**Background**

We run a rack warehouse in which cases stand on slatted shelves along both sides of narrow aisles. We need a self-driving robot that takes cases off the shelves, carries them out and puts others back. We run the fleet ourselves and pay for every repair. People are fenced out while robots run.

**Goals**

- Carry 27 kg: one case, or two standing one behind the other. Cases are 230 mm deep, 330 mm along the aisle and 275 mm high.
- Serve shelves 200 to 600 mm above the deck, 500 mm deep from the guide rail on one side.
- Run at 10 m/s in the aisle and turn on the spot on the open deck.
- Stop from top speed within 55 m even if all power fails. A dead robot must then be movable by hand.
- Top up its energy in stops of up to a minute.
- Covers come off with hand tools while the robot stands on its wheels.

**Constraints**

- Aisle guide rails: inner faces 850 mm apart, 50 mm high. Floor lines mark the routes.
- Shelf slats: 76.2 mm pitch, 40 mm clear gaps.
- Floor charging contacts: 48 V class, 60 A, two rails 44 mm apart and 9 mm high.
- At most 1,550 mm long, 950 mm high with its handling gear raised and empty, and 140 kg empty.
- 5 to 40 °C, card dust.
- An emergency stop at each end, to ISO 13850.
- 400 robots a year, at a works cost of at most €14,000 each.
- The maker is a machine and sheet-metal shop that buys in castings and mouldings. Tooling money is €60,000 for the whole robot, and its deburring tumbler takes pieces up to 300 mm long.

The designer's answer:

**Getting under a case**

The shelf decides the gripper. Side clamps would need free space beside every case. The slats already leave 40 mm gaps, so I reach through those with five fingers at 76.2 mm pitch, raise them, and draw the case in.

A telescopic fork would need slides thin enough for those gaps. Instead I carry plain 650 mm fingers on a mast that travels 620 mm across the robot. Parked, the fingers lie inside the body. Extended, their tips stand 991 mm from the robot's middle, which is 566 mm past the guide rail.

Lifting the whole bed on four posts would mean four guides to keep level, and still a separate device to reach out. One mast lifts with one belt and one motor, which also serves the cost.

The lowest shelf fixes the layout. With 230 mm wheels under the bay, the bed would stand higher than the 200 mm shelf. So the drive wheels go at one end and the casters at the other, with the bay slung low between them and its bed at 122 mm. That costs length: 1,405 mm overall.

The worst load is one 27 kg case that stands 25 mm past the finger tips, 265 N. With the mast out its centre hangs about 0.56 m outside the line through the near wheels: 265 × 0.56 = 148 Nm. About 85 kg of robot stays 0.34 m inside that line: 85 × 9.81 × 0.34 = 284 Nm. At rest it stands with a factor of about two.

**Mast, fingers and bed**

The case's centre lies 0.61 m from the lift blocks: 265 × 0.61 = 162 Nm, or 81 Nm on each of two size 20 roller blocks before the arm's own weight. They are rated 880 Nm. The traverse blocks see about 86 Nm each from the load at rest, against 480 Nm.

Each finger is 12.7 mm 7075 plate, 28 mm deep at the root and tapering to 12 mm near the tip. A fifth of the load gives 53 N × 0.57 m = 30 Nm in its 22 mm upright. At the lowest screw hole, which leaves 7.2 mm of width, that is at most 30,000 / (7.2 × 22² / 6) = 52 MPa. At the lift's peak that triples to 156 MPa, against a yield of about 500 MPa; in fatigue, a notch factor of 3 gives ±78 MPa, against about 160 MPa. Strength is ample, so stiffness governs. I estimate that the tips sink 4 mm under full load, and the lift must allow for that.

The mast is an A356 sand casting with its foot beam in one piece. From plate it would start as 808 × 742 × 50 mm, or 81 kg, most of it cut to chips. At 400 a year a pattern is cheaper. Casting asks for a 10 mm skin, ribs of similar thickness and 2° of draft in the back pockets. Only the face, outline, slot, seats and holes are machined.

The lift needs (27 + 7) × 9.81 = 334 N to hold load and arm. A 400 W servo with a 10:1 gearhead gives 600 N, and 1,000 N at peak, at 0.5 m/s. With the mast out, an emergency stop of the sinking arm at that peak would lift the far wheels: 1,000 × 27 / 34 × 0.56 = 445 Nm, against 284 Nm. Before release the peak must be set to 600 N, which makes 267 Nm, and a brake chosen that grips no harder. The finger pads travel from 117 to 717 mm above the deck.

The traverse moves about 52 kg. A 200 W servo with 5:1 gives 155 N, so 3 m/s², and could give 450 N at peak. Its rails are 764 mm apart, and a beam driven at one end would skew. One cross shaft therefore drives a belt at each end. At the open side, two 20 J shock absorbers take the 26 J of a full-speed overrun. With a load, 450 N would stop the mast at 8.7 m/s²: a case 0.75 m up would then add 27 × 8.7 × 0.75 = 176 Nm to the 148 Nm, and the far wheels would lift. I therefore cap the drive at 155 N, starting or stopping. The case then adds 27 × 3 × 0.75 = 61 Nm, and mast and arm, 25 kg about 0.5 m up, add 25 × 3 × 0.5 = 38 Nm: 247 Nm in all, against 284 Nm.

The traverse's brake has 0.55 Nm, which is 0.55 × 5 / 0.0191 = 144 N at the belt. Once closed, it stops a loaded mast from full speed in 52 / (2 × 144) = 0.18 m. Limit switches 0.1 m before each end would come too late, so they stand at least 0.27 m before it, which leaves the brake 0.09 s to close. The drive slows at 1.2 m/s² from 0.42 m before each end, and so passes them at 0.8 m/s; if it comes faster, the drive cuts its motor and closes the brake. Both braking together would put 299 N on the mast and tip the robot, and a motor still driving would overcome the brake.

The bed is six stainless tubes between which the fingers sink. A spring drags on each, holding an estimated 33 N at its rim. A case lies on four, so 132 N holds it against the 27 × 2 = 54 N of braking. A slotted pusher slides cases along the tubes to a fence 15 mm above the bed. At a friction of 0.4 that takes 106 N; the 100 W servo gives 150 N. The pusher must run ahead of the mast when the mast goes out.

**Speed, and stopping without power**

I carry 110 kg as the mass budget. The robot may come nearer 126 kg with two empty cartons, so I size the drive for 153 kg laden. At 2 m/s² each wheel needs 153 × 2 × 0.115 / 2 = 17.6 Nm. A geared motor would be smaller, but it adds a gearbox to wear out at the operator's cost. I use a direct-drive motor at each wheel: 18 Nm rated, 30 Nm peak, and capped at 930 rpm, which is 11.2 m/s. The difference in speed between the wheels steers.

The drive axle bears 53% of the weight, so that ramp asks a grip of 2 / (9.81 × 0.53) = 0.38 before weight shifts. Each wheel's spring brake is set to 12 Nm so that it does not lock the wheel. The two give 2 × 12 / 0.115 = 209 N, or 1.36 m/s², and 46 m from top speed. A 24 V pack on the service port opens them for pushing.

Each wheel shaft runs in two 6205 bearings 120 mm apart. With the load held out, about 700 N on the wheel puts 855 N on the outer one, which is light work for it, against a static rating of about 7,800 N.

Four guide rollers measure 846 mm across, leaving 2 mm a side between the rails. The casters sweep about 4 mm inside them.

**Energy**

A small lithium battery would not take its charge in such short stops for years on end. I use a 48 V, 165 F ultracapacitor module. Falling from 46 to 32.5 V gives up half its energy; 60 A puts that back in 13.5 × 165 / 60 = 37 s. Two sprung shoes reach down to 5 mm above the deck, and the 9 mm contacts press them up by 4 mm.

The robot has to reach 10 m/s on the last of the store too. A motor that needs 48 V for its 11.2 m/s would make only 11.2 × 32.5 / 48 = 7.6 m/s at 32.5 V. Mine are wound for 10 m/s, or 830 rpm, at 31 V, which leaves 1.5 V for losses in store and leads. They take (830 / 31) / (930 / 48) = 1.38 times the phase current: 55 A instead of 40 A, and 111 A at peak instead of 80 A. The wheel drives are therefore rated 60 A and 120 A at peak, and the phase leads have silicone insulation.

Fuses, isolator and contactor need not grow, because each drive holds its draw on a ramp to 41 A. At 31 V and 89% efficiency the two still give 2 × 41 × 31 × 0.89 = 2,260 W, or 226 N at 10 m/s. The end of the ramp then eases from 2 to about 1.5 m/s², less drag.

**Frame and covers for a small tooling budget**

To hold 140 kg the frame is aluminium. Two bulkheads, 15.9 mm thick under a 25.4 mm flange, are milled from 6061 plate because they seat the traverse rails. The fence and side member are laser-cut from 6.35 mm plate, with dowels at the corners. Floors, tray and deck are 5052 sheet, laser-cut and, where needed, bent. Hubs, housings and shafts are turned. The 440 vent holes are in two panels of their own, small enough for the tumbler; on pieces over 300 mm, the cut edges that a hand meets are to be broken by 0.3 mm.

Injection tools for covers 800 mm wide would swallow the tooling money, so both are vacuum-formed from 3.2 mm ABS. Forming asks for at least 1° of draft and no undercuts, so the returns at the drive cover's back are glued in. Over 35 K the drive cover grows about 0.9 mm between its middle and its screws; M5 screws in 8 mm holes allow it.

**Cables, assembly and service**

One cable chain feeds the travelling mast and another the lifting arm. Their bend radius is only 37 mm, so the lift motor gets thin single leads. The fixed harness runs along the bay floor, outside the pusher's belt.

The bulkheads, cross shaft and comb go together first, then the side member, the pan with its pusher, belts, rails, rollers and fence. The drive end and caster end follow. The mast comes down onto the traverse blocks with its rails and pulleys fitted, and is run from end to end while the rear rail is tightened behind it. Lift motor, arm, the remaining electrics and covers come last.

A drive wheel comes off with one M8 screw. The cross shaft is in two halves, and its coupling slides back to let a new short belt in. The rear cover needs two screws. The drive cover lifts off its pins after the top panel, the lenses and the isolator knob. On both covers the controls' contact blocks are taken off from behind, so that the wiring stays in the robot.

**Check against the brief**

- Payload of 27 kg: met on the sums above, at rest and with 247 Nm against 284 Nm in a hard stop of the traverse; missed in a lift stop until its peak and brake are lowered, and in a full-speed overrun of the traverse until its shock absorbers or speed are changed; finger sag, and tipping in a hard stop with the mast out, to be tested.
- Shelf levels and depth: met, 117 to 717 mm and 566 mm.
- Speed: met by calculation, 10 m/s down to 32.5 V in the store, and capped at 11.2 m/s; to be tested.
- Turning on the spot: met, the drive wheels turn opposite ways and the casters swivel.
- Stop without power: 46 m by calculation; grip and brakes to be tested.
- Moving a dead robot: met, with the 24 V pack; at an estimated 3% rolling drag it takes 153 × 9.81 × 0.03 = 45 N.
- Charging: met by calculation, 37 s for half the store.
- Length and height: met, 1,405 mm, and 862 mm with the arm raised.
- Mass: 110 to 126 kg estimated, to be weighed.
- Covers: met, every screw is reached from above or outside.
- Emergency stops: one at each end on a two-channel relay; conformity to be tested.
- Guide rails and slats: met, with 2 mm and 10 mm of room a side.
- Floor lines: a sensor array at each end follows them; to be tested.
- Temperature and dust: to be tested.
- Cost and tooling: not costed; parts and tools must be priced against €14,000 and €60,000 before release. The cast mast, single lift, formed covers and laser-cut plates serve it.

Weak spots still open: the finger tips' sag must go into the lift's positions, the leads must be proved in the tight chain bend, the casters' small clearance needs a tolerance sum, and the open belts, which rely on the warehouse fence and will collect card dust, need a cleaning interval that you have yet to agree. Light cases may slip on the fingers when the traverse stops at its full 155 N; a full load needs a grip of only 3 / 9.81 = 0.31, but a very light case on the 25 kg mast needs up to 155 / (25 × 9.81) = 0.63. The cap must therefore fall with the load, to 25 × 3 = 75 N, and the pads' grip be measured against the brake's 144 N. A full-speed overrun onto the shock absorbers stops the mast at 1² / (2 × 0.012) = 42 m/s² and would lift the far wheels, so they need about 130 mm of stroke, or the mast a limit of 0.3 m/s. Both are still to be tested.

design.py (build123d, millimetres) builds the pieces and their assembly, and ends with product, the parts list, where each made piece names the folder of its shop programs. Its other words: bodies: what moves as one, the first standing still; joins: how the copies of a body hold; joints: a tree, each at 0 in the pose drawn; loops: pins that close a linkage; couples: gears, screws, belts and cables; rolls: how it runs on the floor; springs: their two ends; cables: drawn only; order: each copy with the way it comes from, and how far; show: about six seconds of the product at work; along: threaded on before the wire is fixed; carries: the load of its use; yearly: how many are made in a year; spec: the ratings, loads, sizes and flows of such a product; drives: what moves each axis; tools: tool points with their payload. Part 1 of 6:

FILE: design.py
"""Case-handling warehouse robot: two driven wheels, a mast that travels across the bay, a lifting comb of fingers and a pusher."""

import contextlib
import functools
import math
from typing import NamedTuple

from build123d import *


RIGHT, LEFT, BACK, FRONT, UP, DOWN = (1, 0, 0), (-1, 0, 0), (0, 1, 0), (0, -1, 0), (0, 0, 1), (0, 0, -1)
SIDES = (1, -1)

# Stock thicknesses
THIN, SHEET, BRACKET, PLATE, MIDDLE, THICK, HEAVY = 1.52, 2.28, 4.76, 6.35, 9.53, 12.7, 15.88
BEND, BRACKET_BEND = 2.5, 7.2  # inside radii

# Metric coarse threads
PITCH = {3: 0.5, 4: 0.7, 5: 0.8, 6: 1.0, 8: 1.25}
CLEARANCE = {3: 3.4, 4: 4.5, 5: 5.5, 6: 6.6, 8: 9.0, 12: 12.5}
CLINCH = {3: (4.2, 6.3, 1.5), 4: (5.4, 7.9, 2.0), 5: (6.4, 8.7, 2.0)}  # shank, body, height
STANDOFF_D = 4.2
TIGHT, PIN_TIGHT, BOND = 0.01, 0.03, 0.03  # interference of a pressed outer ring and of a dowel; play for retaining compound
HUB_TIGHT = 0.02  # N7: the seat of an outer ring that turns with its aluminium hub; the bearing has C3 clearance
DOWEL_SLIP, DOWEL_SLOT = 6.02, 8  # the hole that slides over a 6 mm dowel; the length of the slot that takes a plate's second dowel
DIAMOND_LAND = 1  # each drive cheek's upper dowel is a diamond pin, whose two lands lie across the line to the lower one
LEAD_IN = 0.5  # the chamfer at the mouth of a seat
EDGE_BREAK = 0.3  # on the cut edges of long pieces that a hand meets; small pieces are tumbled
WASHER_M5, LARGE_WASHER_M5, WASHER_M8 = 1, 1.2, 1.6

# Frame. The drive end is drawn about the floor under the axle, the bay about its middle, the caster end from the rear bulkhead.
FLOOR_Z = 15
FRAME_Z = FLOOR_Z + SHEET
HALF = 397  # inner faces of fence and side member
BULK_IN, BULK_TOP = 372, 186
BULK_OUT, WALL_Y = BULK_IN + HEAVY, BULK_IN + HEAVY / 2
FLANGE_W, FLANGE_LOW, RAIL_Y = 25.4, 180, BULK_IN + 10  # a flange along each bulkhead's top bears the whole width of the traverse rail
RAIL_SHOULDER, NOSE_FOOT = 2.5, 162  # the front rail is screwed against a shoulder; a nose carries each rail past the side member
FRONT_Y = 142
BAY_Y = FRONT_Y + BULK_OUT
REAR_Y = BAY_Y + BULK_OUT
BAY, REAR = Pos(0, BAY_Y, 0), Pos(0, REAR_Y, 0)
DECK_Z = 215  # top of the cheeks at both ends
DECK_TOP = DECK_Z + SHEET
CHEEK_X, CHEEK_NOSE, CHEEK_FOOT = 350, -146, -106
REAR_CHEEK_X = 220
BULK_WINDOWS, BULK_WINDOW, SLAT_WINDOW, CHEEK_WINDOW = (-128, 0, 128), (112, 108, 96), (-266, 50), (215, 34)  # width, height, middle; x, width
HARNESS_WINDOW, WINDOW_LINER = (268, 147, 44, 40, 8), (2, 1.5)  # x, z, width, height, corner; its rubber edging's wall and lip
LANE_X, LANE_Z, HARNESS_X, HARNESS_Z = 331, 28, 272, 135  # the harness's lowest row, beside the pusher belt and in the windows
GUARD_YS, GUARD_LIP, GUARD_TOP, GUARD_FLOOR = (4, 160), (284, 152), 208, HARNESS_Z - 4.2  # a trough carries the harness over the right caster's swing
PAN_RIM, LINER_Y, LINER_TOP = 42, 327, 176
LINER_POST_XS, LINER_POST_Z = (-250, -30, 190), 164
LINER_SLOT = [(222, 84), (-165, 84), (-205, 62), (-280, 62)]
FENCE_TOP, FENCE_POST, FENCE_SLOT, FENCE_SLOT_Z = 137, 184, 42, 62
BUMPER_X, BUMPER_W, BUMPER_T = 322, 38.1, 19.05
BUMPER_TOP = FRAME_Z + BUMPER_T
NOSE_RECESS, NOSE_RECESS_DEPTH = [(118, 246, 5), (88, 266, 10)], 1  # in the top of the rear bumper's nose

# Drive wheels and their motors, along the axle from the outside of the cheek
WHEEL_D, RIM_D, WHEEL_IN, WHEEL_OUT, WHEEL_DISH = 230, 206, 24, 62, 6
AXLE_Z = WHEEL_D / 2
HUB_IN, HUB_OUT, HUB_D, WEB_IN, RIM_BORE = 36, WHEEL_OUT - WHEEL_DISH, 46, 49, 190
BAND_D, BAND_EDGE = 214, 5  # a raised band under the tread keys the tyre to its wheel
MOTOR_D, MOTOR_END, MOTOR_FLANGE_D, MOTOR_FLANGE, NOSE_D, NOSE_END = 146, -104, 176, 10, 66, 33
STATOR_D, ROTOR_D, ROTOR_BORE, STACK, STACK_END, END_TURNS = 130, 90, 70, 65, -17, 12
OUTER_BEARING, INNER_BEARING, SEAL_D, CIRCLIP_D, CIRCLIP_GROOVE = 9, -111, 47, 55, 2.15
SHIELD_IN, SHIELD_RIM, SHIELD_END = -96, -110, -116
LEAD_Z, LEAD_HOLE, LEAD_NOTCH = -90, 16, 76  # the motor's leads leave by the top of its housing
JOURNAL, ROTOR_SEAT, BRAKE_SEAT, ENCODER_SEAT = 25, 28, 20, 15
BRAKE_D, BRAKE_CIRCLE, BRAKE_END, BRAKE_DISC, ENCODER_D, ENCODER_END = 130, 112, -166, 95, 60, -184  # a size 10 spring brake
BRAKE_PILOT, ENCODER_PILOT = (56, 2.5), (42, 1.5)  # across, high: the end shield centres the brake, and the brake the encoder
POLE_RING_D, POLE_RING_ZS, SHAFT_END = 36, (-177, -168), -174

# Guide rollers and casters
GUIDE_X, GUIDE_Y, REAR_GUIDE_Y, GUIDE_D, GUIDE_CORE, ROLLER_W, GUIDE_Z = 390, -128, 232, 66, 50, 25, 27.5
CORE_BAND = (3, 6)  # high, and from each side: a raised band keys these tyres to their cores too
CLEVIS_W, CLEVIS_LOW, CLEVIS_TOP, CLEVIS_THROAT, CLEVIS_SLOT, CLEVIS_CORNER = 40, 7, 53, 40, ROLLER_W + 2.1, 6
CLEVIS_RECESS, CLEVIS_RECESS_X = (18, ROLLER_W, 2.5), -55  # wide, high, deep, in each side of the heel
GUIDE_PIN, GUIDE_PIN_HEAD = 12, (15, 3)
CASTER_X, CASTER_Y, CASTER_D, CASTER_CORE, TRAIL = 326, 104, 125, 107, 30  # a caster swings round 4 inside the guide rollers
CASTER_RECESS = (91, 42, 8)  # rim, hub, depth
SPACER, SPACER_D, SPACER_BORE, CROWN_Z, FORK_W = 9, 15.875, 12.2, 132, 48
FORK_IN = ROLLER_W + 2 * SPACER
ARM_TOP, ARM_ANGLE = 156, (139.7, 57.15, 15.875, 63.5)  # reach, drop, wall, length
KINGPIN, KING_SPACER, KING_SPACER_D, KING_SPACER_BORE, TOWER_D, TOWER_FLANGE = 17, 40, 22.225, 17.5, 43, 64
KING_LOW = CROWN_Z + BRACKET + KING_SPACER
KING_HIGH = KING_LOW + 10 + KING_SPACER
TOWER_BORE, DAMPER, DAMPER_LAND, DAMPER_Z = 31, (22, 5), (25, 4), KING_HIGH - KING_SPACER / 2  # an O-ring on a land, squeezed 12%, rubs on the spacer against shimmy

# Bed and fingers
FINGER_PITCH, BED_Z, TUBE_D, TUBE_WALL, BED_AXLE = 76.2, 122, 25.4, 1.5, 7.938
FINGER_YS = [k * FINGER_PITCH for k in range(-2, 3)]
ROLLER_YS = [(k + 0.5) * FINGER_PITCH for k in range(-3, 3)]
ROLLER_Z = BED_Z - TUBE_D / 2
COMB_X, COMB_SLOT_Z, BUSH_FLANGE, BUSH_BORE, BUSH_SEAT, BUSH_LENGTH = 255.5, 64, 3.5, 8.1, 23, 14
COMB_ROUND = 8  # the comb's teeth pass under the fillets of the lowered crossbar
DRAG_WIRE, DRAG_D, DRAG_COILS, DRAG_FREE, DRAG_FITTED = 1.8, 12.5, 4, 21.5, 16  # 120 N; a roller holds 33 N at its rim, so a carton stays where it is set down
TUBE_LENGTH = COMB_X + HALF - 2 * BUSH_FLANGE - DRAG_FITTED
FINGER_LENGTH, FINGER_BACK, FINGER_TOP, FINGER_ROOT, FINGER_TIP, PAD_W, PAD_T, PAD_CORNER = 650, 22, 121, 28, 12, 20, 3, 4
CROSSBAR_HALF, CROSSBAR_LOW, CROSSBAR_TOP = 168, 130, 255
CARTON, CARTON_XS = (230, 330, 275), (-281, -49)

# Profile rail guides: rail width and height, block width, length and height, block holes across and along, screw, head seat, length of the rail's screws
GUIDE_15, RAIL_PITCH = (15, 15, 34, 61.4, 28, 26, 26, 4, 9.7, 16), 60
TRAVERSE_GUIDE = (20, 20, 44, 86, 30, 32, 36, 5, 11.5, 20)  # rollers; a block takes up to 112 Nm of its 480 from the load on the fingers
LIFT_GUIDE = (20, 20, 44, 106, 30, 32, 50, 5, 11.5, 20)  # rollers; up to 105 Nm of 880

# Belts: 5M pitch, 24-tooth pulleys, 20-tooth idlers. The long ones are open lengths whose ends meet in their clamp; a sliding idler tensions each.
TEETH, PULLEY_R, PULLEY_FLANGE, BELT_T = 24, 18.53, 42, 1.7
IDLER_TEETH, IDLER_R, IDLER_FLANGE, BACK_IDLER_R, BACK_IDLER_FLANGE = 20, 15.35, 36, 20, 46
BELT_W, LIFT_BELT_W, IDLER_REACH, DRIVE_SHAFT = 15, 25, 30, 14
BELT_GROOVE, TAKE_UP = BELT_W + 0.4, 5

# Mast
MAST_X, MAST_BACK, MAST_BACK_TOP, MAST_HALF, MAST_TOP, MAST_LOW = 344, 394, 382, 92, 810, 68
BEAM_TOP, BEAM_LOW, BEAM_HALF, HAUNCH = 232, 145, 404, (245, 322)
PAD_Z, MAST_MID = BULK_TOP + TRAVERSE_GUIDE[4], (MAST_X + MAST_BACK) / 2
LEG_IN, MIDDLE_LEG, LEG_BACK, MAST_SLOT, SLOT_ZS, MAST_CORNER = 62, 24, 360, 16, (245, 760), 8
SKIN, RIB, INNER_RIB, CAST_DRAFT = 10, 10, 32, 2
MAST_BAYS = [(242, 420), (430, 610), (620, 798)]
BEAM_BAYS = [[(94, 170), (137, 218), (94, 218)], [(100, 157), (215, 157), (150, 213)], [(235, 157), (304, 218), (166, 218)]]  # the ribs between them keep the beam from twisting
LIFT_RAIL_ZS, LIFT_BLOCK_Z = (70, MAST_TOP), 164
DATUM_RIB = (3, 2)  # wide, high: one lift rail is screwed against it, and the other follows the crossbar
CROSSBAR_X = MAST_X - LIFT_GUIDE[4]
FINGER_X = CROSSBAR_X - THICK
LIFT_Z, LIFT_SEAT, LIFT_BAR, LIFT_NECK, LIFT_FACE = 276, 20, 20.637, 16.5, -184
LIFT_ANGLE = (57.15, 82.55, 7.938, 63.5)  # foot, height, wall, length
END_IDLER_X, TENSIONER_X, TENSIONER_Z = CROSSBAR_X + BELT_T + IDLER_R, 346.5, 420
EAR, EAR_SEAT, TENSIONER_EAR, TENSIONER_SEAT = (22.225, 7.938, 40), MAST_X - END_IDLER_X, (15.875, 12.7, 50), 8
LIFT_IDLERS = {"top": (END_IDLER_X, 790), "foot": (END_IDLER_X, 88), "tension": (TENSIONER_X, TENSIONER_Z)}
BELT_RECESS, TENSIONER_RECESS = 7.5, (58.5, 72)
CLAMP_ZS, LUGS = (116, 176), ((45, 238), (33, 160))  # y and z of the pins that meet the low and the high stops
STOP_FOOT, STOP_LEG, STOP_WALL, STOP_W, BUFFER, BUFFER_Z = 31.75, 28.575, 6.35, 12, 3, 23.5
LIFT_RANGE, TRAVERSE_RANGE, PUSHER_RANGE = (-7, 593), (0, 620), (-110, 422)

# Traverse drive
TRAVERSE_Y, TRAVERSE_IDLERS, IDLER_Z = BULK_IN - IDLER_REACH, (372, -372), 171
CROSS_X, CROSS_Z, CROSS_D, TRAVERSE_MOTOR_Z, TRAVERSE_FACE, SHORT_BELT_Y = 360, 43, 17.462, 108, -291, -314
CROSS_JOINT, CROSS_GAP, MUFF_D, MUFF_HALF, MUFF_SLIT = -60, 6, 32, 28, 1.5  # the coupling slides back, and a new short belt goes in through the gap
CROSS_BEARING_Y, CROSS_JOURNAL, CROSS_BOSS, CROSS_FOOT = 280, 15, 42, (44, 72)  # a second bearing stands close behind the pulleys of each half
CARRIER_XS, CARRIER_W, CARRIER_CLAMP_T = (284, 344), 30, 8  # the clamp's flank is the target of the home and limit switches
TRAVERSE_BLOCK_X = MAST_MID
SHOCK_D, SHOCK_LENGTH, SHOCK_STROKE, SHOCK_HEAD, SHOCK_NUT = 14, 70, 12, 5, (22, 7)  # M14 x 1.5; the pair takes the 26 J of mast and load at full speed
SHOCK_ANGLE, SHOCK_X, SHOCK_Z = (50.8, 12.7, 25.4), -314, (PAD_Z + BEAM_TOP) / 2  # legs, wall, length
TRAVERSE_RAIL_XS = (TRAVERSE_BLOCK_X - TRAVERSE_GUIDE[3] / 2 - TRAVERSE_RANGE[1] - SHOCK_STROKE, TRAVERSE_BLOCK_X + TRAVERSE_GUIDE[3] / 2)
LIMIT_X, SWITCH_Z, SWITCH_CLIP_XS = 60, 179, (0, 173)  # the belt clamp reaches a limit switch at least 270 before each end of the stroke: the brake needs 180 and its time to close

# Pusher
PUSHER_X, PUSHER_HALF, PUSHER_TOP, PUSHER_FOOT, PUSHER_LIP, PUSHER_SLOT, PUSHER_SLOT_Z = 70, 215, 156, 70, 20, 26, 82
SPINE_Y, SPINE, SPINE_XS = 38, (31.75, 9.525), (-390, 255)
SPINE_TOP = FRAME_Z + SPINE[1]
PUSHER_Z = SPINE_TOP + GUIDE_15[4]
PUSHER_JAW, PUSHER_JAW_COVER, PUSHER_JAW_SIZE = 3.5, 4, (50, 35)
PUSHER_BELT_Z = PUSHER_Z + BRACKET + PUSHER_JAW
PUSHER_BLOCK_X = COMB_X - BUFFER + PUSHER_RANGE[0] - GUIDE_15[3] / 2
PUSHER_STOP_X = PUSHER_BLOCK_X - GUIDE_15[3] / 2 - PUSHER_RANGE[1] - BUFFER
PUSHER_DRIVE_X, PUSHER_IDLER_X, PUSHER_FACE, PUSHER_RAIL_XS = 294, -372, 15 + PLATE, (-340, 253)

# Cable chains: links in the fixed and in the moving run, and the middle of the bend
CHAIN_W, CHAIN_H, CHAIN_PITCH, CHAIN_BEND, CHAIN_PLAY, CHAIN_TAB = 28, 16, 20, 6, 4, 26  # six joints make the half turn; each gives 4 degrees backward
CHAIN_R = CHAIN_PITCH / 2 / math.tan(math.radians(90 / CHAIN_BEND))
LIFT_CHAIN, LIFT_CHAIN_X, LIFT_CHAIN_Y, LIFT_CHAIN_Z = (4, 16), 282, 250, 490
MAST_CHAIN, MAST_CHAIN_X, MAST_CHAIN_Y = (2, 19), -30, 33
MAST_CHAIN_Z = DECK_TOP + CHAIN_H / 2 + CHAIN_R

# Drive cover, outside sizes
COVER_WALL, COVER_DRAFT, COVER_TOP, COVER_BACK = 3.2, 1.5, 315, 122
WING_X, WING_Y, WING_CORNER, WING_EDGE = 381, -154, 32, 10
BROW_X, BROW_Y, CROWN_R, BROW_SLOPE, BROW_EDGE, BROW_COVE = 251, -174, 2400, 38, 11, 3
BULGE_X, BULGE_FRONT_X, BULGE_Y, BULGE_KNEE, BULGE_EDGE, BULGE_DRAFT = 333, 309, -198, 184, 22, 1
APRON_X, APRON_TOP_X, APRON_Y, APRON_EDGE = 282, 226, -203, 16
ARCH_R, ARCH_HEEL, NOTCH_Z, NOTCH_XS, NOTCH_CORNER = 122, 172, 62, (313, 333), 14
FLARE_X, FLARE_WAIST, FLARE_KNEE, FLARE_TOP, FLARE_Y, FLARE_EDGE = 404, 395, 215, 256, -136, 12
WELL_XS, WELL_ZS, WELL_CORNER = (-225, -94, -72, -15), (240, 250), 26
LEDGE_Z, PANEL, PANEL_Y, HATCH = 313, (696, 180), 8, (636, 148)
SKIRT, TAIL = -25, 170  # the forming tool runs on below and behind the trim
LENS_Z, LENS_H, LENS_T, LENS_X, LENS_Y, LENS_POST, LENS_GAP = 273.5, 33, 5, 254, 26, 18, 0.6
CONTROL_Z, CONTROL_XS, CONTROL_HOLE = 276, (-194, -106, -41), 22.5  # IEC 60947-5-1 mounting hole
ISOLATOR_PASS = 25  # the isolator stands on the tray, and only passes through the cover
NUMBER_PLATE, NUMBER_PLATE_AT, NAME_PLATE, NAME_PLATE_Z, FILM = (113, 60), (108, 264), (198, 62), 102, 1
PLATE_CORNER, STRIP_CORNER = 5, 12
DOME, DOME_TOP, DOME_WALL, DOME_RIM = (420, 116), 326, 2, 11
VENT_D, VENT_PITCH, VENT_COUNT, VENT_X = 4, (7, 6), (11, 20), 269
VENT_FIELD, VENT_RIM, RETURN_GAP = (82, 130), 6, 0.8  # the window that a vent panel shows in, and its glued rim; the seam between the back wall and the cover's returns
POST_X, POST_YS, POST_D = 330, (-70, 86), 12.7
TRAY_POST_X, WALL_SCREW_XS = 134, (70, 210)  # two posts prop the tray's front edge, and the back wall is the girder of its rear edge

# Caster-end cover, outside sizes
TAIL_X, TAIL_TOP, TAIL_FOOT, TAIL_EDGE, TAIL_ROUND = 388, 312, 40, 112, 14
TAIL_FACE, TAIL_FACE_TOP, TAIL_KNEE = 247, 194, 122
SHIELD_X, SHIELD_LOW, SHIELD_Y, SHIELD_LEAN, SHIELD_R, SHIELD_SLOPE = 220, 130, 266, 18, 2400, 35
NICHE_X, NICHE_ZS, NICHE_Y, NICHE_DRAFT = -262, (143, 209), 178, 5
REAR_CONTROL_X, REAR_CONTROL_ZS, REAR_WELL, REAR_WELL_DEPTH = 325, (246, 178), (70, 140), 5
WINDOW_STRIP, WINDOW_Z, SILL_STRIP, SILL_Z = (370, 40), 256, (430, 44), 88
BOX_STRIP, BOX_STRIP_Z = (166, 22), 329
TAIL_ARCH = [(TAIL_EDGE - 20, 142), (160, 142), (206, 60), (270, 60)]

# Electrics: length, width, height of each case, and where it stands
BANK, BANK_Y, BANK_TERMINALS, BANK_POST = (418, 194, 179), 115, ((-60, 173), (40, 173)), (20, 12)
BANK_SOCKET, ANTENNA, ANTENNA_AT = (-79, 158), (100, 20, 3), (-20, 22)
BOX_XS, BOX_YS, BOX_TOP = (122, 298), (57, 109), 418
DECK_XS, DECK_YS, DECK_TAB_XS, DECK_NOTCH = (-350, 300), (19, 160), (120, 200), (-88, 68, 148)
EAR_T, EAR_W, SOCKET, GROMMET, SMALL_GROMMET = 3, 12, 8, 38, 16


class Unit(NamedTuple):
    """A bought electrical case with a screw ear at each end and keyed sockets on top; a third number is the width of a socket for heavy leads side by side."""
    size: tuple
    x: float
    y: float
    sockets: tuple


WHEEL_DRIVES = [Unit((106, 80, 30), s * 225, 0, ((-36 * s, 0, 22), (36 * s, 0, 22), (36 * s, 28), (-36 * s, 28), (0, 28), (0, 0), (0, -28))) for s in SIDES]
CONTROLLER = Unit((130, 90, 36), 0, 50, ((-48, -28), (-16, -28), (16, -28), (48, -28), (-48, 28), (-16, 28), (16, 28), (48, 28), (48, 0), (-48, 0)))
SAFETY_RELAY = Unit((124, 45, 30), -243, -70, (*[(x, y) for y in (-11, 11) for x in (-48, -24, 0, 24)], (48, 11)))
FUSE_BLOCK = Unit((84, 56, 34), -4, -29, ((-30, -14), (-10, -14), (10, -14), (30, -14), (-24, 14, 22), (24, 14, 22)))
ISOLATOR, ISOLATOR_STUDS, STUD = Unit((64, 58, 80), CONTROL_XS[1], -91, ()), ((-16, 246), (16, 246), (0, 274)), (20, 12)  # x and z of its booted M8 studs
CONTACTOR = Unit((90, 56, 58), 135, -66, ((-33, 14), (-11, 14), (11, 14), (33, 14), (-33, -14), (-5, -14), (33, -14)))
CONVERTER = Unit((110, 70, 32), -122, -62, ((36, 14), (-36, 14), (-36, -14)))
RESISTOR = Unit((100, 40, 20), -110, 60, ((34, 0), (-34, 0)))
MAIN_FUSE = Unit((80, 30, 28), 36, 100, ((-26, 0), (26, 0)))
IO_BLOCK = Unit((132, 40, 24), -99, 122, tuple((x, 0) for x in range(55, -56, -22)))
AXIS_DRIVE, AXIS_DRIVE_XS, AXIS_DRIVE_Z = (84, 52, 30), (152, 208, 264), 330
AXIS_PLUG_PITCH, AXIS_PLUG_OUT, AXIS_PLUG = 17, 19, 2
COLLECTOR = Unit((80, 70, 26), 0, -70, ((-22, 0), (22, 0)))
SHOE, SHOE_Z, SHOE_RAMP = (22, 60), 5, 30  # a floor contact 9 high presses each sprung shoe in by 4 of its 8, and passes 6 under everything else in its lane
POWER_BOARD, POWER_BOARD_AT = (120, 100), (50, 45)
SENSOR_BOARD, SENSOR_BOARD_AT = (110, 76), (110, -78)
LAMP_BOARD, LAMP_BOARD_X, BOARD_T, BOARD_POST, BOARD_EDGE = (66, 28), 315, 1.6, 8, 5
POWER_STUDS = {"feed": (-46, 26), "return": (-46, -18), "axes": (15, -22), "chopper": (43, -22)}
FUSE_Y = 4.5
SENSOR_PLUGS = {"bus": (-30, 28), "lamp left": (-36, -30), "line left": (-18, -30), "line right": (0, -30), "slat": (18, -30), "lamp right": (36, -30)}
TRAY_HOLES, DECK_HOLES = [(122, 42), (-122, 42), (280, 78), (-106, -18), (12, -92), (312, 0), (-312, 0)], [(264, 80), (262, 134)]
LINE_SENSOR_X, REAR_LINE_SENSOR_X, LINE_SENSOR_Y = 150, 110, -170
LINE_ARRAY, LINE_ARRAY_YS, ARRAY_GLAND, ARRAY_WINDOW = (164, 36, 7), (-172, 252), 13, (128, 10)  # both lie above the floor sheets, clear of the contacts
COVER_BLOCK, COVER_BLOCK_X, REAR_BLOCK_X = (38.1, 19.05, 15), 230, 170
COVER_PIN, COVER_PIN_HOLE, PEG_D, PEG_LENGTH = 10, 8.5, 7.1, 12  # the blocks drop over upright pins (clinched standoffs in the drive floor), so each cover comes off with its top screws alone
EYE, SLAT_EYE_Z, CARTON_EYE_Z, LOAD_EYE_Z = (20, 22, 34), 134, 236, 190
HARNESS_CLAMP, CABLE_CLAMP = ((16, 28, 43), (22, 34, 23)), ((16, 28, 17), (22, 9, 9.5))  # case; width, height and middle of its way
CLIP_R, SMALL_CLIP_R, CLIP_REACH, CLIP_Z = 6.5, 3.2, 12, 238


# ---------------------------------------------------------------- drawing helpers

FEATURES = []  # holes, keyways and turned profiles as they are drawn, for the machine programs


def slope(angle):
    return math.tan(math.radians(angle))


def at(x, y, z, way=UP, across=None):
    """A place whose z axis points along way."""
    return Plane((x, y, z), x_dir=across or (BACK if way[0] else RIGHT), z_dir=way).location


def ring(diameter, count, z, way=UP, first=0):
    return [Rot(0, 0, first + k * 360 / count) * at(diameter / 2, 0, z, way) for k in range(count)]


def mirrored(points):
    return points + [(-p[0], *p[1:]) for p in reversed(points)]


def block(xs, ys, zs, mode=Mode.ADD):
    with Locations((sum(xs) / 2, sum(ys) / 2, sum(zs) / 2)):
        Box(*(abs(b - a) for a, b in (xs, ys, zs)), mode=mode)


def rod(d, low, high, places=(Pos(),), mode=Mode.ADD):
    with Locations(*[place * Pos(0, 0, (low + high) / 2) for place in places]):
        Cylinder(d / 2, abs(high - low), mode=mode)


def cut(sketch, amount):
    extrude(sketch, amount=amount, mode=Mode.SUBTRACT)


def end_plane(y):
    """Sketch in x and z at y; it extrudes toward -y."""
    return Plane.XZ.offset(-y)


def outline(plane, points, inset=0, radius=0):
    """A polygon; a third number on a point rounds that corner."""
    with BuildSketch(plane) as sketch:
        Polygon(*[p[:2] for p in points], align=None)
        for p in points:
            if r := p[2] if len(p) > 2 else radius:
                fillet(sketch.vertices().sort_by_distance((*p[:2], 0))[0], r)
        if inset:
            offset(amount=-inset, kind=Kind.INTERSECTION)
    return sketch.sketch


def windows(plane, centres, width, height, radius):
    with BuildSketch(plane) as sketch:
        with Locations(*centres):
            if radius == min(width, height) / 2:
                SlotOverall(max(width, height), min(width, height), rotation=90 * (height > width))
            else:
                RectangleRounded(width, height, radius)
    return sketch.sketch


def strip(plane, path, t, r):
    """The section of a sheet t thick whose one face follows path, with the metal on the left and inside radius r."""
    points = [Vector(*p) for p in path]
    lefts = [Vector(0, 0, 1).cross(b - a).normalized() for a, b in zip(points, points[1:])]
    near, far = [], []
    for p, before, after in zip(points, lefts[:1] + lefts, lefts + lefts[-1:]):
        q, turn = p + (before + after) * (t / (1 + before.dot(after))), before.cross(after).Z
        radii = (0, 0) if abs(turn) < 1e-6 else (r + t, r) if turn > 0 else (r, r + t)
        near.append((p.X, p.Y, radii[0]))
        far.append((q.X, q.Y, radii[1]))
    return outline(plane, near + far[::-1])


def chamfered(points):
    """(diameter, z) corners; a third number cuts that corner off."""
    out = []
    for before, p, after in zip(points[-1:] + points, points, points[1:] + points[:1]):
        here = Vector(p[0] / 2, p[1])
        for other in (before, after) if len(p) > 2 else (None,):
            q = here + (Vector(other[0] / 2, other[1]) - here).normalized() * p[2] if other else here
            out.append((q.X, q.Y))
    return out


def turned(outside, inside=None):
    """A body about z from its outside and its bore, each as (diameter, z) from the low end up."""
    profile = chamfered(outside + (inside or [(0, outside[0][1]), (0, outside[-1][1])])[::-1])
    FEATURES.append({"kind": "profile", "points": profile})
    revolve(outline(Plane.XZ, profile), Axis.Z)


def sleeve(d, bore, low, high):
    turned([(d, low), (d, high)], [(bore, low), (bore, high)])


def hole(places, d, depth, kind="drill", blind=False, start=0, **more):
    """Holes that enter at start below each place and run down its z axis; a blind one ends in the drill's point."""
    entries = [place * Pos(0, 0, -start) for place in places]
    FEATURES.extend({"kind": kind, "place": entry, "d": d, "depth": depth, "blind": blind, **more} for entry in entries)
    rod(d, -depth, 0, entries, Mode.SUBTRACT)
    if blind:
        pilot, bottom = more.get("pilot", d), more.get("bottom", depth)
        point = pilot / 2 / slope(59)
        if bottom > depth:
            rod(pilot, -bottom, -depth, entries, Mode.SUBTRACT)
        with Locations(*[entry * Pos(0, 0, -bottom - point / 2) for entry in entries]):
            Cone(0, pilot / 2, point, mode=Mode.SUBTRACT)


def lead_in(places, d):
    """A chamfer round the mouth of each bore."""
    FEATURES.extend({"kind": "lead-in", "mouth": place, "d": d} for place in places)
    with Locations(*[place * Pos(0, 0, -LEAD_IN / 2) for place in places]):
        Cone(d / 2 - LEAD_IN, d / 2 + 2 * LEAD_IN, 3 * LEAD_IN, mode=Mode.SUBTRACT)


class Screws(NamedTuple):
    """Like screws: places are the seats of their heads, grip is what they pass before their thread."""
    standard: str
    size: int
    length: int
    grip: float
    places: list

    def moved(self, *frames):
        return self._replace(places=[frame * place for frame in frames for place in self.places])

    def where(self, test):
        return self._replace(places=[place for place in self.places if test(place.position)])

    def threads(self, depth):
        """The tapped holes of a bought part that takes them."""
        return [{"male": False, "d": self.size, "pitch": PITCH[self.size], "from": tuple((p * Pos(0, 0, -self.grip)).position), "to": tuple((p * Pos(0, 0, -self.grip - depth)).position)} for p in self.places]


CAP, BUTTON, SUNK = "ISO4762", "ISO7380", "ISO10642"


def clear(*groups, start=0, depth=None):
    for screws in groups:
        hole(screws.places, CLEARANCE[screws.size], depth or screws.grip - start, start=start)


def tap(*groups, through=None, least=0):
    for screws in groups:
        pitch = PITCH[screws.size]
        depth = through or max(least, math.ceil(screws.length - screws.grip + 1.5 * pitch))
        hole(screws.places, screws.size, depth, "tap", not through, screws.grip, pilot=screws.size - pitch, bottom=depth + 3 * pitch * (not through))


def clinch_holes(*groups, t=SHEET):
    for screws in groups:
        hole(screws.places, CLINCH[screws.size][0], t, start=screws.grip)


KEYS = {4: (4, 2.5), 5: (5, 3), 6: (6, 3.5), 8: (7, 4)}  # DIN 6885-1: height and depth in the shaft, by width
LOW_KEYS = {6: (4, 2.5)}  # DIN 6885-3


def keyway(d, width, length, z, side=1, keys=KEYS):
    """A key's seat in a shaft about z, on the +x or the -x side."""
    floor = d / 2 - keys[width][1]
    FEATURES.append({"kind": "keyway", "width": width, "length": length, "z": z, "floor": side * floor, "top": side * d / 2})
    cut(windows(Plane.YZ.offset(side * floor), [(0, z)], width, length, width / 2), side * width)


def key_top(d, width):
    return d / 2 + KEYS[width][0] - KEYS[width][1]


def key_slot(d, width, low, high, both=False):
    top = key_top(d, width) + 0.3
    section = {"type": "rect", "w": 2 * top, "h": width} if both else {"type": "keyway", "w": width, "to": top}
    FEATURES.append({"kind": "broach", "section": section, "from": low, "to": high})
    block((-top * both, top), (-width / 2, width / 2), (low, high), Mode.SUBTRACT)


def key_place(d, width, z, keys=KEYS):
    return at(d / 2 - keys[width][1], 0, z, RIGHT, UP)


def rail_holes(ends):
    count = int((ends[1] - ends[0] - 20) / RAIL_PITCH) + 1
    return [sum(ends) / 2 + (k - (count - 1) / 2) * RAIL_PITCH for k in range(count)]


def rail_screws(guide, ends):
    return Screws(CAP, guide[7], guide[9], guide[8], [at(x, 0, guide[8]) for x in rail_holes(ends)])


def block_screws(guide, length=0, grip=0):
    return Screws(CAP, guide[7], length, grip, [at(a * guide[6] / 2, b * guide[5] / 2, guide[4] + grip) for a in SIDES for b in SIDES])


def ear_screws(size):
    return Screws(BUTTON, 4, 8, EAR_T, [at(s * (size[0] + EAR_W) / 2, s * (size[1] / 2 - 8), EAR_T) for s in SIDES])


def board_screws(size, corners=((1, 1), (1, -1), (-1, 1), (-1, -1))):
    return Screws(CAP, 3, 6, BOARD_T, [at(a * (size[0] / 2 - BOARD_EDGE), b * (size[1] / 2 - BOARD_EDGE), BOARD_T) for a, b in corners])


def standoffs(screws, length):
    """Where the standoffs under these screws are pressed in: on the sheet's far face."""
    return [place * Pos(0, 0, -screws.grip - length) for place in screws.places]


def standoff_holes(screws, length):
    hole(standoffs(screws, length), STANDOFF_D, SHEET, start=-SHEET)


def lean(z):
    return (COVER_TOP - z) * slope(COVER_DRAFT)


# ---------------------------------------------------------------- places and fastenings that two pieces share

# Bay
END_SCREW_ZS, END_DOWEL_Z = {1: (70, 112, 148), -1: (70, 112, 160)}, 31
END_SCREWS = Screws(BUTTON, 6, 20, PLATE, [at(a * (HALF + PLATE), b * WALL_Y, z, (a, 0, 0)) for a in SIDES for b in SIDES for z in END_SCREW_ZS[a]])
END_DOWELS = {(a, b): at(a * (HALF + PLATE), b * WALL_Y, END_DOWEL_Z, (a, 0, 0)) for a in SIDES for b in SIDES}  # they keep the corners from turning under the wheel loads
PAN_SCREWS = Screws(BUTTON, 5, 12, PLATE, [at(a * (HALF + PLATE), y, 31, (a, 0, 0)) for a in SIDES for y in range(-300, 301, 120)])
COMB_SCREWS = Screws(CAP, 5, 25, HEAVY, [at(COMB_X + MIDDLE / 2, s * BULK_OUT, z, (0, s, 0)) for s in SIDES for z in (66, 100)])
COMB_FOOT_SCREWS = Screws(BUTTON, 5, 12, SHEET, [at(COMB_X + MIDDLE / 2, s * 230, FLOOR_Z, DOWN) for s in SIDES])
LINER_SCREWS = Screws(BUTTON, 4, 8, SHEET, [at(x, s * (LINER_Y + 16), FLOOR_Z, DOWN) for s in SIDES for x in (-350, -80, 190)])
LINER_POSTS, LINER_POST_LENGTH = [at(x, s * BULK_IN, LINER_POST_Z, (0, -s, 0)) for s in SIDES for x in LINER_POST_XS], BULK_IN - LINER_Y - THIN
LINER_POST_FOOT, LINER_POST_TOP = Screws(CAP, 5, 25, HEAVY, [at(0, 0, -HEAVY, DOWN)]), Screws(BUTTON, 5, 12, THIN, [at(0, 0, LINER_POST_LENGTH + THIN)])
CHEEK_SCREWS = Screws(CAP, 6, 30, HEAVY, [at(s * (CHEEK_X - THICK / 2), -BULK_IN, z, BACK) for s in SIDES for z in (82, 110, 150)])
CHEEK_DOWELS = [at(s * (CHEEK_X - THICK / 2), -BULK_OUT, z, FRONT) for s in SIDES for z in (64, 130)]  # they set the wheels' axes
REAR_CHEEK_SCREWS = Screws(CAP, 5, 25, HEAVY, [at(s * REAR_CHEEK_X, BULK_IN, z, FRONT) for s in SIDES for z in (70, 115, 160)])
BED_SCREWS = Screws(BUTTON, 5, 16, PLATE, [at(-HALF - PLATE, y, ROLLER_Z, LEFT) for y in ROLLER_YS])
BED_COMB_SCREWS = Screws(BUTTON, 5, 20, MIDDLE, [at(COMB_X + MIDDLE, y, ROLLER_Z, RIGHT) for y in ROLLER_YS])
BED_ROLLERS = [at(-HALF, y, ROLLER_Z, RIGHT) for y in ROLLER_YS]
SLAT_EYES = [at(-HALF + EYE[0] / 2 + 1, s * BULK_IN, SLAT_EYE_Z, (0, -s, 0)) for s in SIDES]
WINDOW_LINERS = [at(HARNESS_WINDOW[0], s * BULK_IN, HARNESS_WINDOW[1], (0, s, 0)) for s in SIDES]
EYE_SCREWS = Screws(CAP, 3, 30, EYE[1], [at(0, s * 12, EYE[1]) for s in SIDES])
HOME_SWITCH, HOME_SEAT, HOME_POST = (26, 12, 13.5), 6.5, 25  # the pusher's switch stands on the pan and looks up
HOME_SWITCHES = [at(300, BULK_IN, SWITCH_Z, FRONT), at(232, -45, FLOOR_Z + HOME_POST, UP, BACK)]  # the belt clamp and the pusher's foot pass their faces at 1.5 and 1.3
LIMIT_SWITCHES = [at(s * LIMIT_X, BULK_IN, SWITCH_Z, FRONT) for s in SIDES]
SWITCH_CLIPS = [at(x, BULK_IN, SWITCH_Z - CLIP_REACH, FRONT, UP) for x in SWITCH_CLIP_XS]
HOME_SCREWS = Screws(CAP, 3, 12, HOME_SEAT, [at(s * 8, 0, HOME_SEAT) for s in SIDES])

# Traverse
TRAVERSE_RAILS = [Pos(0, s * RAIL_Y, BULK_TOP) for s in SIDES]
TRAVERSE_BLOCKS = [rail * Pos(TRAVERSE_BLOCK_X, 0, 0) for rail in TRAVERSE_RAILS]
PAD_SCREWS = block_screws(TRAVERSE_GUIDE, 22, BEAM_TOP - PAD_Z).moved(*TRAVERSE_BLOCKS)
STOP_SCREWS = Screws(BUTTON, 4, 12, STOP_WALL, [at(x, 0, STOP_WALL) for x in (12.5, 25)])
SHOCK_BRACKETS = [at(SHOCK_X, s * RAIL_Y, BULK_TOP, UP, LEFT) for s in SIDES]
SHOCK_SCREWS = Screws(CAP, 6, 25, SHOCK_ANGLE[1], [at(x, 0, SHOCK_ANGLE[1]) for x in (26, 42)])
SHOCK_SEAT = at(0, 0, SHOCK_Z - BULK_TOP, LEFT)
SHOCK_OUT = MAST_X - TRAVERSE_RANGE[1] - SHOCK_X  # the beam's pad meets the plunger at the end of the stroke
CROSS_SHAFT = at(CROSS_X, 0, CROSS_Z, BACK, UP)
CROSS_PULLEYS = [(TRAVERSE_Y, 1), (SHORT_BELT_Y, -1), (-TRAVERSE_Y, -1)]  # middle of the teeth, side of the hub
MUFF_KEYS = [CROSS_JOINT + s * 16 for s in SIDES]
CROSS_BLOCKS = [Pos(0, s * CROSS_BEARING_Y, 0) for s in SIDES]
CROSS_BLOCK_SCREWS = Screws(BUTTON, 5, 16, PLATE, [at(HALF + PLATE, 0, z, RIGHT) for z in (CROSS_FOOT[0] + 7, CROSS_FOOT[1] - 7)])
IDLER_FEET = [at(x, s * BULK_IN, IDLER_Z, (0, -s, 0)) for s in SIDES for x in TRAVERSE_IDLERS]
IDLER_SCREWS = Screws(CAP, 8, 30, HEAVY + WASHER_M8, [at(0, 0, -HEAVY - WASHER_M8, DOWN)]).moved(*IDLER_FEET)
TRAVERSE_MOTOR = at(CROSS_X, TRAVERSE_FACE, TRAVERSE_MOTOR_Z, FRONT, UP)
GEARHEAD_60, GEARHEAD_42 = (60, 40, 52, 5), (42, 28, 36, 4)  # body, pilot, bolt circle, thread


def gearhead_screws(gearhead, length, grip):
    return Screws(CAP, gearhead[3], length, grip, ring(gearhead[2], 4, grip, first=45))


TRAVERSE_MOTOR_SCREWS = gearhead_screws(GEARHEAD_60, 16, MIDDLE).moved(TRAVERSE_MOTOR)
TRAVERSE_PLATE_SCREWS = Screws(BUTTON, 5, 16, PLATE + LARGE_WASHER_M5, [at(HALF + PLATE + LARGE_WASHER_M5, TRAVERSE_FACE - MIDDLE / 2, z, RIGHT) for z in (84, 111, 138)])
CARRIERS = [Pos(MAST_MID, s * TRAVERSE_Y, PAD_Z) for s in SIDES]
CARRIER_SCREWS = Screws(CAP, 5, 25, BEAM_TOP - PAD_Z, [at(s * 15, 0, BEAM_TOP - PAD_Z) for s in SIDES])
CARRIER_LOW, CARRIER_JAW = IDLER_Z + IDLER_R - PAD_Z, 14
CARRIER_CLAMP = Pos(sum(CARRIER_XS) / 2 - MAST_MID, 0, CARRIER_LOW)


def clamp_screws(standard, length, grip, reach):
    return Screws(standard, 4, length, grip, [at(a * reach, b * 11.5, grip) for a in SIDES for b in SIDES])


CARRIER_CLAMP_SCREWS = clamp_screws(CAP, 20, CARRIER_JAW, 20)

# Pusher
PUSHER_RAIL = Pos(0, SPINE_Y, SPINE_TOP)
PUSHER_BLOCK = PUSHER_RAIL * Pos(PUSHER_BLOCK_X, 0, 0)
PUSHER_SCREWS = block_screws(GUIDE_15, 10, BRACKET)._replace(standard=BUTTON).moved(PUSHER_BLOCK)
PUSHER_CLAMP = Pos(PUSHER_X + 44, 0, PUSHER_Z + BRACKET)
PUSHER_CLAMP_SCREWS = clamp_screws(SUNK, 12, PUSHER_JAW + PUSHER_JAW_COVER, 16)
SPINE_SCREWS = Screws(BUTTON, 5, 10, SHEET, [at(x, SPINE_Y, FLOOR_Z, DOWN) for x in range(-280, 201, 120)])
PUSHER_IDLER = at(PUSHER_IDLER_X, IDLER_REACH, PUSHER_BELT_Z - IDLER_R, FRONT)
STOP_BLOCK_T, STOP_BLOCK_TOPS, STOP_BLOCK_STEP, PUSHER_BUFFER_Z = 19.05, (52.5, 61), -358, 47
STOP_BLOCK_SCREWS = Screws(BUTTON, 5, 20, SPINE_TOP - FLOOR_Z, [at(x, IDLER_REACH + STOP_BLOCK_T / 2, FLOOR_Z, DOWN) for x in (-384, -351)])
PUSHER_IDLER_SCREWS = Screws(CAP, 8, 30, STOP_BLOCK_T + WASHER_M8, [at(0, 0, -STOP_BLOCK_T - WASHER_M8, DOWN)]).moved(PUSHER_IDLER)
HARNESS_CLAMPS = [at(LANE_X, y, FRAME_Z, UP, BACK) for y in (200, -6, -200)]
PUSHER_MOTOR = at(PUSHER_DRIVE_X, PUSHER_FACE, PUSHER_BELT_Z - PULLEY_R, FRONT, UP)
PUSHER_MOTOR_SCREWS = gearhead_screws(GEARHEAD_42, 12, PLATE).moved(PUSHER_MOTOR)
PUSHER_PLATE_SCREWS = Screws(BUTTON, 4, 16, MIDDLE, [at(COMB_X, PUSHER_FACE - PLATE / 2, z, LEFT) for z in (23, 57)])

# Mast and arm
LIFT_RAILS = [at(MAST_X, s * FINGER_PITCH, 0, LEFT, UP) for s in SIDES]
LIFT_BLOCKS = [rail * Pos(LIFT_BLOCK_Z, 0, 0) for rail in LIFT_RAILS]
CROSSBAR_SCREWS = block_screws(LIFT_GUIDE, 18, THICK).moved(*LIFT_BLOCKS)
LIFT_SHAFT = at(MAST_MID, 0, LIFT_Z, BACK, UP)
LIFT_HOUSINGS = [at(MAST_MID, s * MAST_HALF, LIFT_Z, (0, s, 0), UP) for s in SIDES]
LIFT_HOUSING_T, LIFT_SPIGOT = 11, 25
LIFT_HOUSING_SCREWS = Screws(CAP, 4, 20, LIFT_HOUSING_T, ring(38, 2, LIFT_HOUSING_T))
LIFT_JOURNAL = MAST_HALF + LIFT_HOUSING_T
LIFT_KEY = (LIFT_SEAT, 6, 25, 0)  # a low key: it passes the mast's bore, and has the width of the pulley's standard keyway
LIFT_END_SCREW = Screws(BUTTON, 5, 12, 1.7, [at(0, 0, LIFT_JOURNAL + LARGE_WASHER_M5)])
LIFT_MOTOR = at(MAST_MID, LIFT_FACE, LIFT_Z, BACK, UP)
LIFT_MOTOR_SCREWS = gearhead_screws(GEARHEAD_60, 16, LIFT_ANGLE[2]).moved(LIFT_MOTOR)
LIFT_BRACKET = Pos(MAST_MID, LIFT_FACE + LIFT_ANGLE[2], BEAM_TOP)
LIFT_BRACKET_SCREWS = Screws(BUTTON, 5, 16, LIFT_ANGLE[2], [at(x, y, LIFT_ANGLE[2]) for x in (-6, 14) for y in (-22, -46)])
IDLER_EARS = [Pos(0, s * (MAST_SLOT + EAR[1] / 2), 0) for s in SIDES]
EAR_SCREWS = Screws(CAP, 4, 30, EAR[0], [at(EAR_SEAT - EAR[0], 0, s * 13, LEFT) for s in SIDES])
TENSIONER_EARS = [Pos(0, s * (MAST_SLOT + TENSIONER_EAR[1] / 2), 0) for s in SIDES]
TENSIONER_SCREWS = Screws(CAP, 5, 25, TENSIONER_EAR[0] + WASHER_M5, [at(TENSIONER_SEAT - TENSIONER_EAR[0] - WASHER_M5, 0, s * 15, LEFT) for s in SIDES])
LIFT_STOP_ZS = LUGS[0][1] - 4 + LIFT_RANGE[0] - BUFFER - STOP_WALL, LUGS[1][1] + 4 + LIFT_RANGE[1] + BUFFER
LIFT_STOPS = [at(MAST_X, s * y, z, LEFT, UP) for (y, _), z in zip(LUGS, LIFT_STOP_ZS) for s in SIDES]
LIFT_CLAMP_SCREWS = Screws(CAP, 4, 20, THICK, [at(FINGER_X, s * 17.5, z, LEFT) for s in SIDES for z in (CLAMP_ZS[0] + 12, CLAMP_ZS[1] - 12)])
CLIPS = [at(MAST_BACK, y, CLIP_Z - CLIP_REACH, RIGHT, UP) for y in (-87, 87, 200)]
CLIP_SCREW = Screws(BUTTON, 4, 8, EAR_T, [at(0, 0, EAR_T)])
FINGERS = [Pos(FINGER_X, y, FINGER_TOP) for y in FINGER_YS]
FINGER_SCREWS = Screws(CAP, 5, 30, FINGER_BACK, [at(-FINGER_BACK, 0, z, LEFT) for z in (27, 72, 117)])
CARTON_EYES = [at(FINGER_X + THICK / 2, s * CROSSBAR_HALF, CARTON_EYE_Z, (0, s, 0)) for s in SIDES]
LOAD_EYE = at(FINGER_X, -FINGER_PITCH / 2, LOAD_EYE_Z, LEFT)  # it looks along the fingers, over the pusher, at the nearer carton

# Chains: the bend lies about the origin, both runs go along +x, and both end tabs lie on the -y side
LIFT_CHAIN_AT = Plane((LIFT_CHAIN_X, LIFT_CHAIN_Y, LIFT_CHAIN_Z), x_dir=DOWN, z_dir=RIGHT).location
MAST_CHAIN_AT = at(MAST_CHAIN_X, MAST_CHAIN_Y, MAST_CHAIN_Z, FRONT)


def chain_end(chain, moving):
    """The last pin of a run."""
    return Pos((chain[moving] - 0.5) * CHAIN_PITCH, CHAIN_R if moving else -CHAIN_R)


CHAIN_END_SCREWS = Screws(BUTTON, 4, 8, EAR_T, [at(CHAIN_TAB - 10, EAR_T - CHAIN_H / 2, s * 7, BACK) for s in SIDES])


def chain_screws(chain, moving):
    return CHAIN_END_SCREWS.moved(chain_end(chain, moving))


CHAIN_POST_SCREWS = Screws(BUTTON, 5, 12, BRACKET, [at(372, MAST_HALF + BRACKET, z, BACK) for z in (398, 444)])

CHAIN_ARM_SCREWS = Screws(BUTTON, 5, 12, BRACKET, [at(FINGER_X + THICK / 2, CROSSBAR_HALF + BRACKET, z, BACK) for z in (176, 194)])
CHAIN_FOOT_SCREWS = Screws(BUTTON, 5, 12, BRACKET, [at(MAST_MID + x, 286, BEAM_TOP + BRACKET) for x in (-6, 14)])

# Drive end
DRIVE_UNITS = [at(s * CHEEK_X, 0, AXLE_Z, (s, 0, 0), UP) for s in SIDES]
CHEEKS = [Pos(s * (CHEEK_X - THICK / 2), 0, 0) for s in SIDES]
FLANGE_SCREWS = Screws(CAP, 6, 20, MOTOR_FLANGE, ring(162, 6, MOTOR_FLANGE, first=30))
SHIELD_SCREWS = Screws(CAP, 4, 16, MOTOR_END - SHIELD_RIM, ring(138, 6, SHIELD_RIM, DOWN, 30))
BRAKE_SCREWS = Screws(CAP, 6, 60, SHIELD_END - BRAKE_END, ring(BRAKE_CIRCLE, 3, BRAKE_END, DOWN, 60))
ENCODER_SCREWS = Screws(CAP, 3, 25, BRAKE_END - ENCODER_END, ring(50, 2, ENCODER_END, DOWN, 90))
POLE_RING_SCREW = Screws(BUTTON, 5, 12, SHAFT_END - POLE_RING_ZS[0], [at(0, 0, POLE_RING_ZS[0], DOWN)])
WHEEL_SCREW = Screws(SUNK, 8, 20, 7, [at(0, 0, WHEEL_OUT)])
ROTOR_KEY, BRAKE_KEY = (ROTOR_SEAT, 8, 50, STACK_END - STACK / 2), (BRAKE_SEAT, 6, 18, -130)  # shaft, width, length, middle
HUB_KEY = (JOURNAL, 8, 18, HUB_OUT - 9.1)  # two, square-ended: 30 MPa on the hub at peak torque
CLEVISES = [Pos(s * GUIDE_X, y, 0) * Rot(0, 0, 90 - 90 * s) for y in (GUIDE_Y, REAR_Y + REAR_GUIDE_Y) for s in SIDES]
CLEVIS_SCREWS = Screws(CAP, 6, 40, GUIDE_X - BUMPER_X - CLEVIS_THROAT, [at(-CLEVIS_THROAT, s * 12, FRAME_Z + BUMPER_T / 2, RIGHT) for s in SIDES])
CLEVIS_HANGER = Screws(CAP, 6, 50, CLEVIS_TOP - CLEVIS_LOW - 6.5, [at(CHEEK_X - THICK / 2 - GUIDE_X, 0, CLEVIS_LOW + 6.5, DOWN)])

GUIDE_PIN_SCREW = at(GUIDE_PIN / 2 + 8, 0, 45.5, RIGHT)


def floor_screws(points):
    return Screws(BUTTON, 5, 12, SHEET, [at(x, y, FLOOR_Z, DOWN) for x, y in points])


BULKHEAD_FLOOR_SCREWS = floor_screws([(x, s * WALL_Y) for s in SIDES for x in (-180, -60, 60, 180)])
CHEEK_FLOOR_SCREWS = floor_screws([(0, y) for y in (-84, 120)])
BUMPER_FLOOR_SCREWS = floor_screws([(x, 0) for x in (-200, 0, 200)])
TRAY_SCREWS = Screws(BUTTON, 5, 12, SHEET, [at(0, y, DECK_TOP) for y in (-100, 10)])
WALL_SCREWS = Screws(BUTTON, 5, 12, SHEET + THIN, [at(0, 111, DECK_TOP + THIN)])
WALL_TRAY_SCREWS = WALL_SCREWS.moved(*[Pos(s * x) for s in SIDES for x in WALL_SCREW_XS])._replace(grip=THIN)
TRAY_POSTS, TRAY_POST_LENGTH = [Pos(s * TRAY_POST_X, GUIDE_Y, BUMPER_TOP) for s in SIDES], DECK_Z - BUMPER_TOP
TRAY_POST_FOOT = Screws(BUTTON, 5, 30, SHEET + BUMPER_T, [at(0, 0, -SHEET - BUMPER_T, DOWN)])
TRAY_POST_TOP = Screws(BUTTON, 5, 12, SHEET, [at(0, 0, TRAY_POST_LENGTH + SHEET)])
POST_LENGTH = LEDGE_Z - COVER_WALL - DECK_TOP
POSTS = [Pos(s * POST_X, y, DECK_TOP) for s in SIDES for y in POST_YS]
POST_FOOT_SCREW = Screws(BUTTON, 5, 12, SHEET, [at(0, 0, -SHEET, DOWN)])
POST_TOP_SCREW = Screws(BUTTON, 5, 16, COVER_WALL + THIN, [at(0, 0, POST_LENGTH + COVER_WALL + THIN)])
LENS_OUT_X, LENS_OUT_Y = WING_X + lean(LENS_Z), WING_Y - lean(LENS_Z)
LAMP_TAB_X, LAMP_TAB_Y, LAMP_TAB_TOP = LENS_OUT_X - LENS_T - LENS_POST, LENS_OUT_Y + LENS_T + LENS_POST, 294
LENSES = [Pos(0, 0, LENS_Z), Pos(0, 0, LENS_Z) * Rot(0, 180, 0)]
LENS_SCREWS = Screws(BUTTON, 3, 10, LENS_T, [at(LENS_X + LENS_H / 2, LENS_OUT_Y, 0, FRONT), at(LENS_OUT_X, LENS_Y - LENS_H / 2, 0, RIGHT)])
LAMP_BOARDS = [at(s * LAMP_BOARD_X, LAMP_TAB_Y - BOARD_POST, LENS_Z, FRONT) for s in SIDES]
LAMP_BOARD_SCREWS = board_screws(LAMP_BOARD, ((1, 0), (-1, 0)))
POWER_BOARD_PLACE, SENSOR_BOARD_PLACE = Pos(*POWER_BOARD_AT, FLOOR_Z + BOARD_POST), Pos(*SENSOR_BOARD_AT, DECK_Z + BOARD_POST)
FLOOR_UNITS, TRAY_UNITS = (CONTACTOR, CONVERTER, RESISTOR, COLLECTOR), (*WHEEL_DRIVES, CONTROLLER, SAFETY_RELAY, FUSE_BLOCK, ISOLATOR)
LINE_SENSOR = (24, 20, 26)
LINE_SENSORS = [Pos(s * LINE_SENSOR_X, LINE_SENSOR_Y, FRAME_Z) for s in SIDES]
REAR_LINE_SENSORS = [Pos(s * REAR_LINE_SENSOR_X, REAR_GUIDE_Y - 4, BUMPER_TOP) for s in SIDES]
LINE_ARRAYS = at(0, LINE_ARRAY_YS[0], FRAME_Z), at(0, LINE_ARRAY_YS[1], FRAME_Z, UP, LEFT)
ARRAY_SCREWS = [Screws(BUTTON, 4, 12, LINE_ARRAY[2], [at(s * (LINE_ARRAY[0] / 2 - 8), 0, z, way) for s in SIDES]) for z, way in ((LINE_ARRAY[2], UP), (0, DOWN))]  # onto the drive floor; up into the rear bumper
ARRAY_GLANDS = [place * Pos(0, ARRAY_GLAND, LINE_ARRAY[2]) for place in LINE_ARRAYS]
APRON_PLANE = Pos(0, APRON_Y, BULGE_KNEE) * Rot(-BULGE_DRAFT, 0, 0)
COVER_BLOCKS = [Pos(s * COVER_BLOCK_X, APRON_Y - (BULGE_KNEE - FRAME_Z - COVER_BLOCK[2]) * slope(BULGE_DRAFT) + COVER_WALL + COVER_BLOCK[1] / 2, FRAME_Z) for s in SIDES]
WING_FACE, BROW_FACE = [Pos(0, y, COVER_TOP) * Rot(-COVER_DRAFT, 0, 0) for y in (WING_Y, BROW_Y)]
CONTROLS = [WING_FACE * at(x, 0, CONTROL_Z - COVER_TOP, FRONT) for x in CONTROL_XS]
ISOLATOR_NECK = Pos(ISOLATOR.x, ISOLATOR.y, DECK_TOP).inverse() * CONTROLS[1]
ANTENNA_PLACE = Pos(*ANTENNA_AT, DOME_TOP - DOME_WALL - ANTENNA[2])
VENT_PANELS = [Pos(s * VENT_X, PANEL_Y, LEDGE_Z - THIN) for s in SIDES]
COVER_RETURNS = [Pos(), Pos(0, 2 * COVER_BACK - COVER_WALL) * Rot(0, 0, 180)]

# Caster end
CASTERS = [Pos(s * CASTER_X, CASTER_Y, 0) for s in SIDES]
ARM_SCREWS = Screws(CAP, 6, 30, ARM_ANGLE[2], [at(s * 15, ARM_ANGLE[2] - CASTER_Y, z, BACK) for s in SIDES for z in (110, 127)])
TOWER_SCREWS = Screws(CAP, 5, 20, 8, ring(53, 4, ARM_TOP + 8, first=45))
REAR_CHEEKS = [Pos(s * REAR_CHEEK_X, 0, 0) for s in SIDES]
REAR_CHEEK_FLOOR_SCREWS = floor_screws([(0, y) for y in (40, 170)])
REAR_BUMPER_SCREWS = Screws(BUTTON, 5, 30, SHEET + BUMPER_T, [at(0, y, FLOOR_Z, DOWN) for y in (221, 234)])
DECK_SCREWS = Screws(BUTTON, 5, 12, SHEET, [at(0, y, DECK_TOP) for y in (52, 135)])
GUARD_X = REAR_CHEEK_X + MIDDLE / 2
GUARD_SCREWS = Screws(BUTTON, 4, 10, THIN, [at(GUARD_X + THIN, y, GUARD_TOP - 8, RIGHT) for y in (70, 115)])
GUARD_CLAMP = at(262, 88, GUARD_FLOOR, UP, BACK)
BANK_SCREWS = Screws(BUTTON, 6, 12, SHEET, [at(a * 180, b * 75, -SHEET, DOWN) for a in SIDES for b in SIDES])
BANK_PLACE = Pos(0, BANK_Y, FRAME_Z)
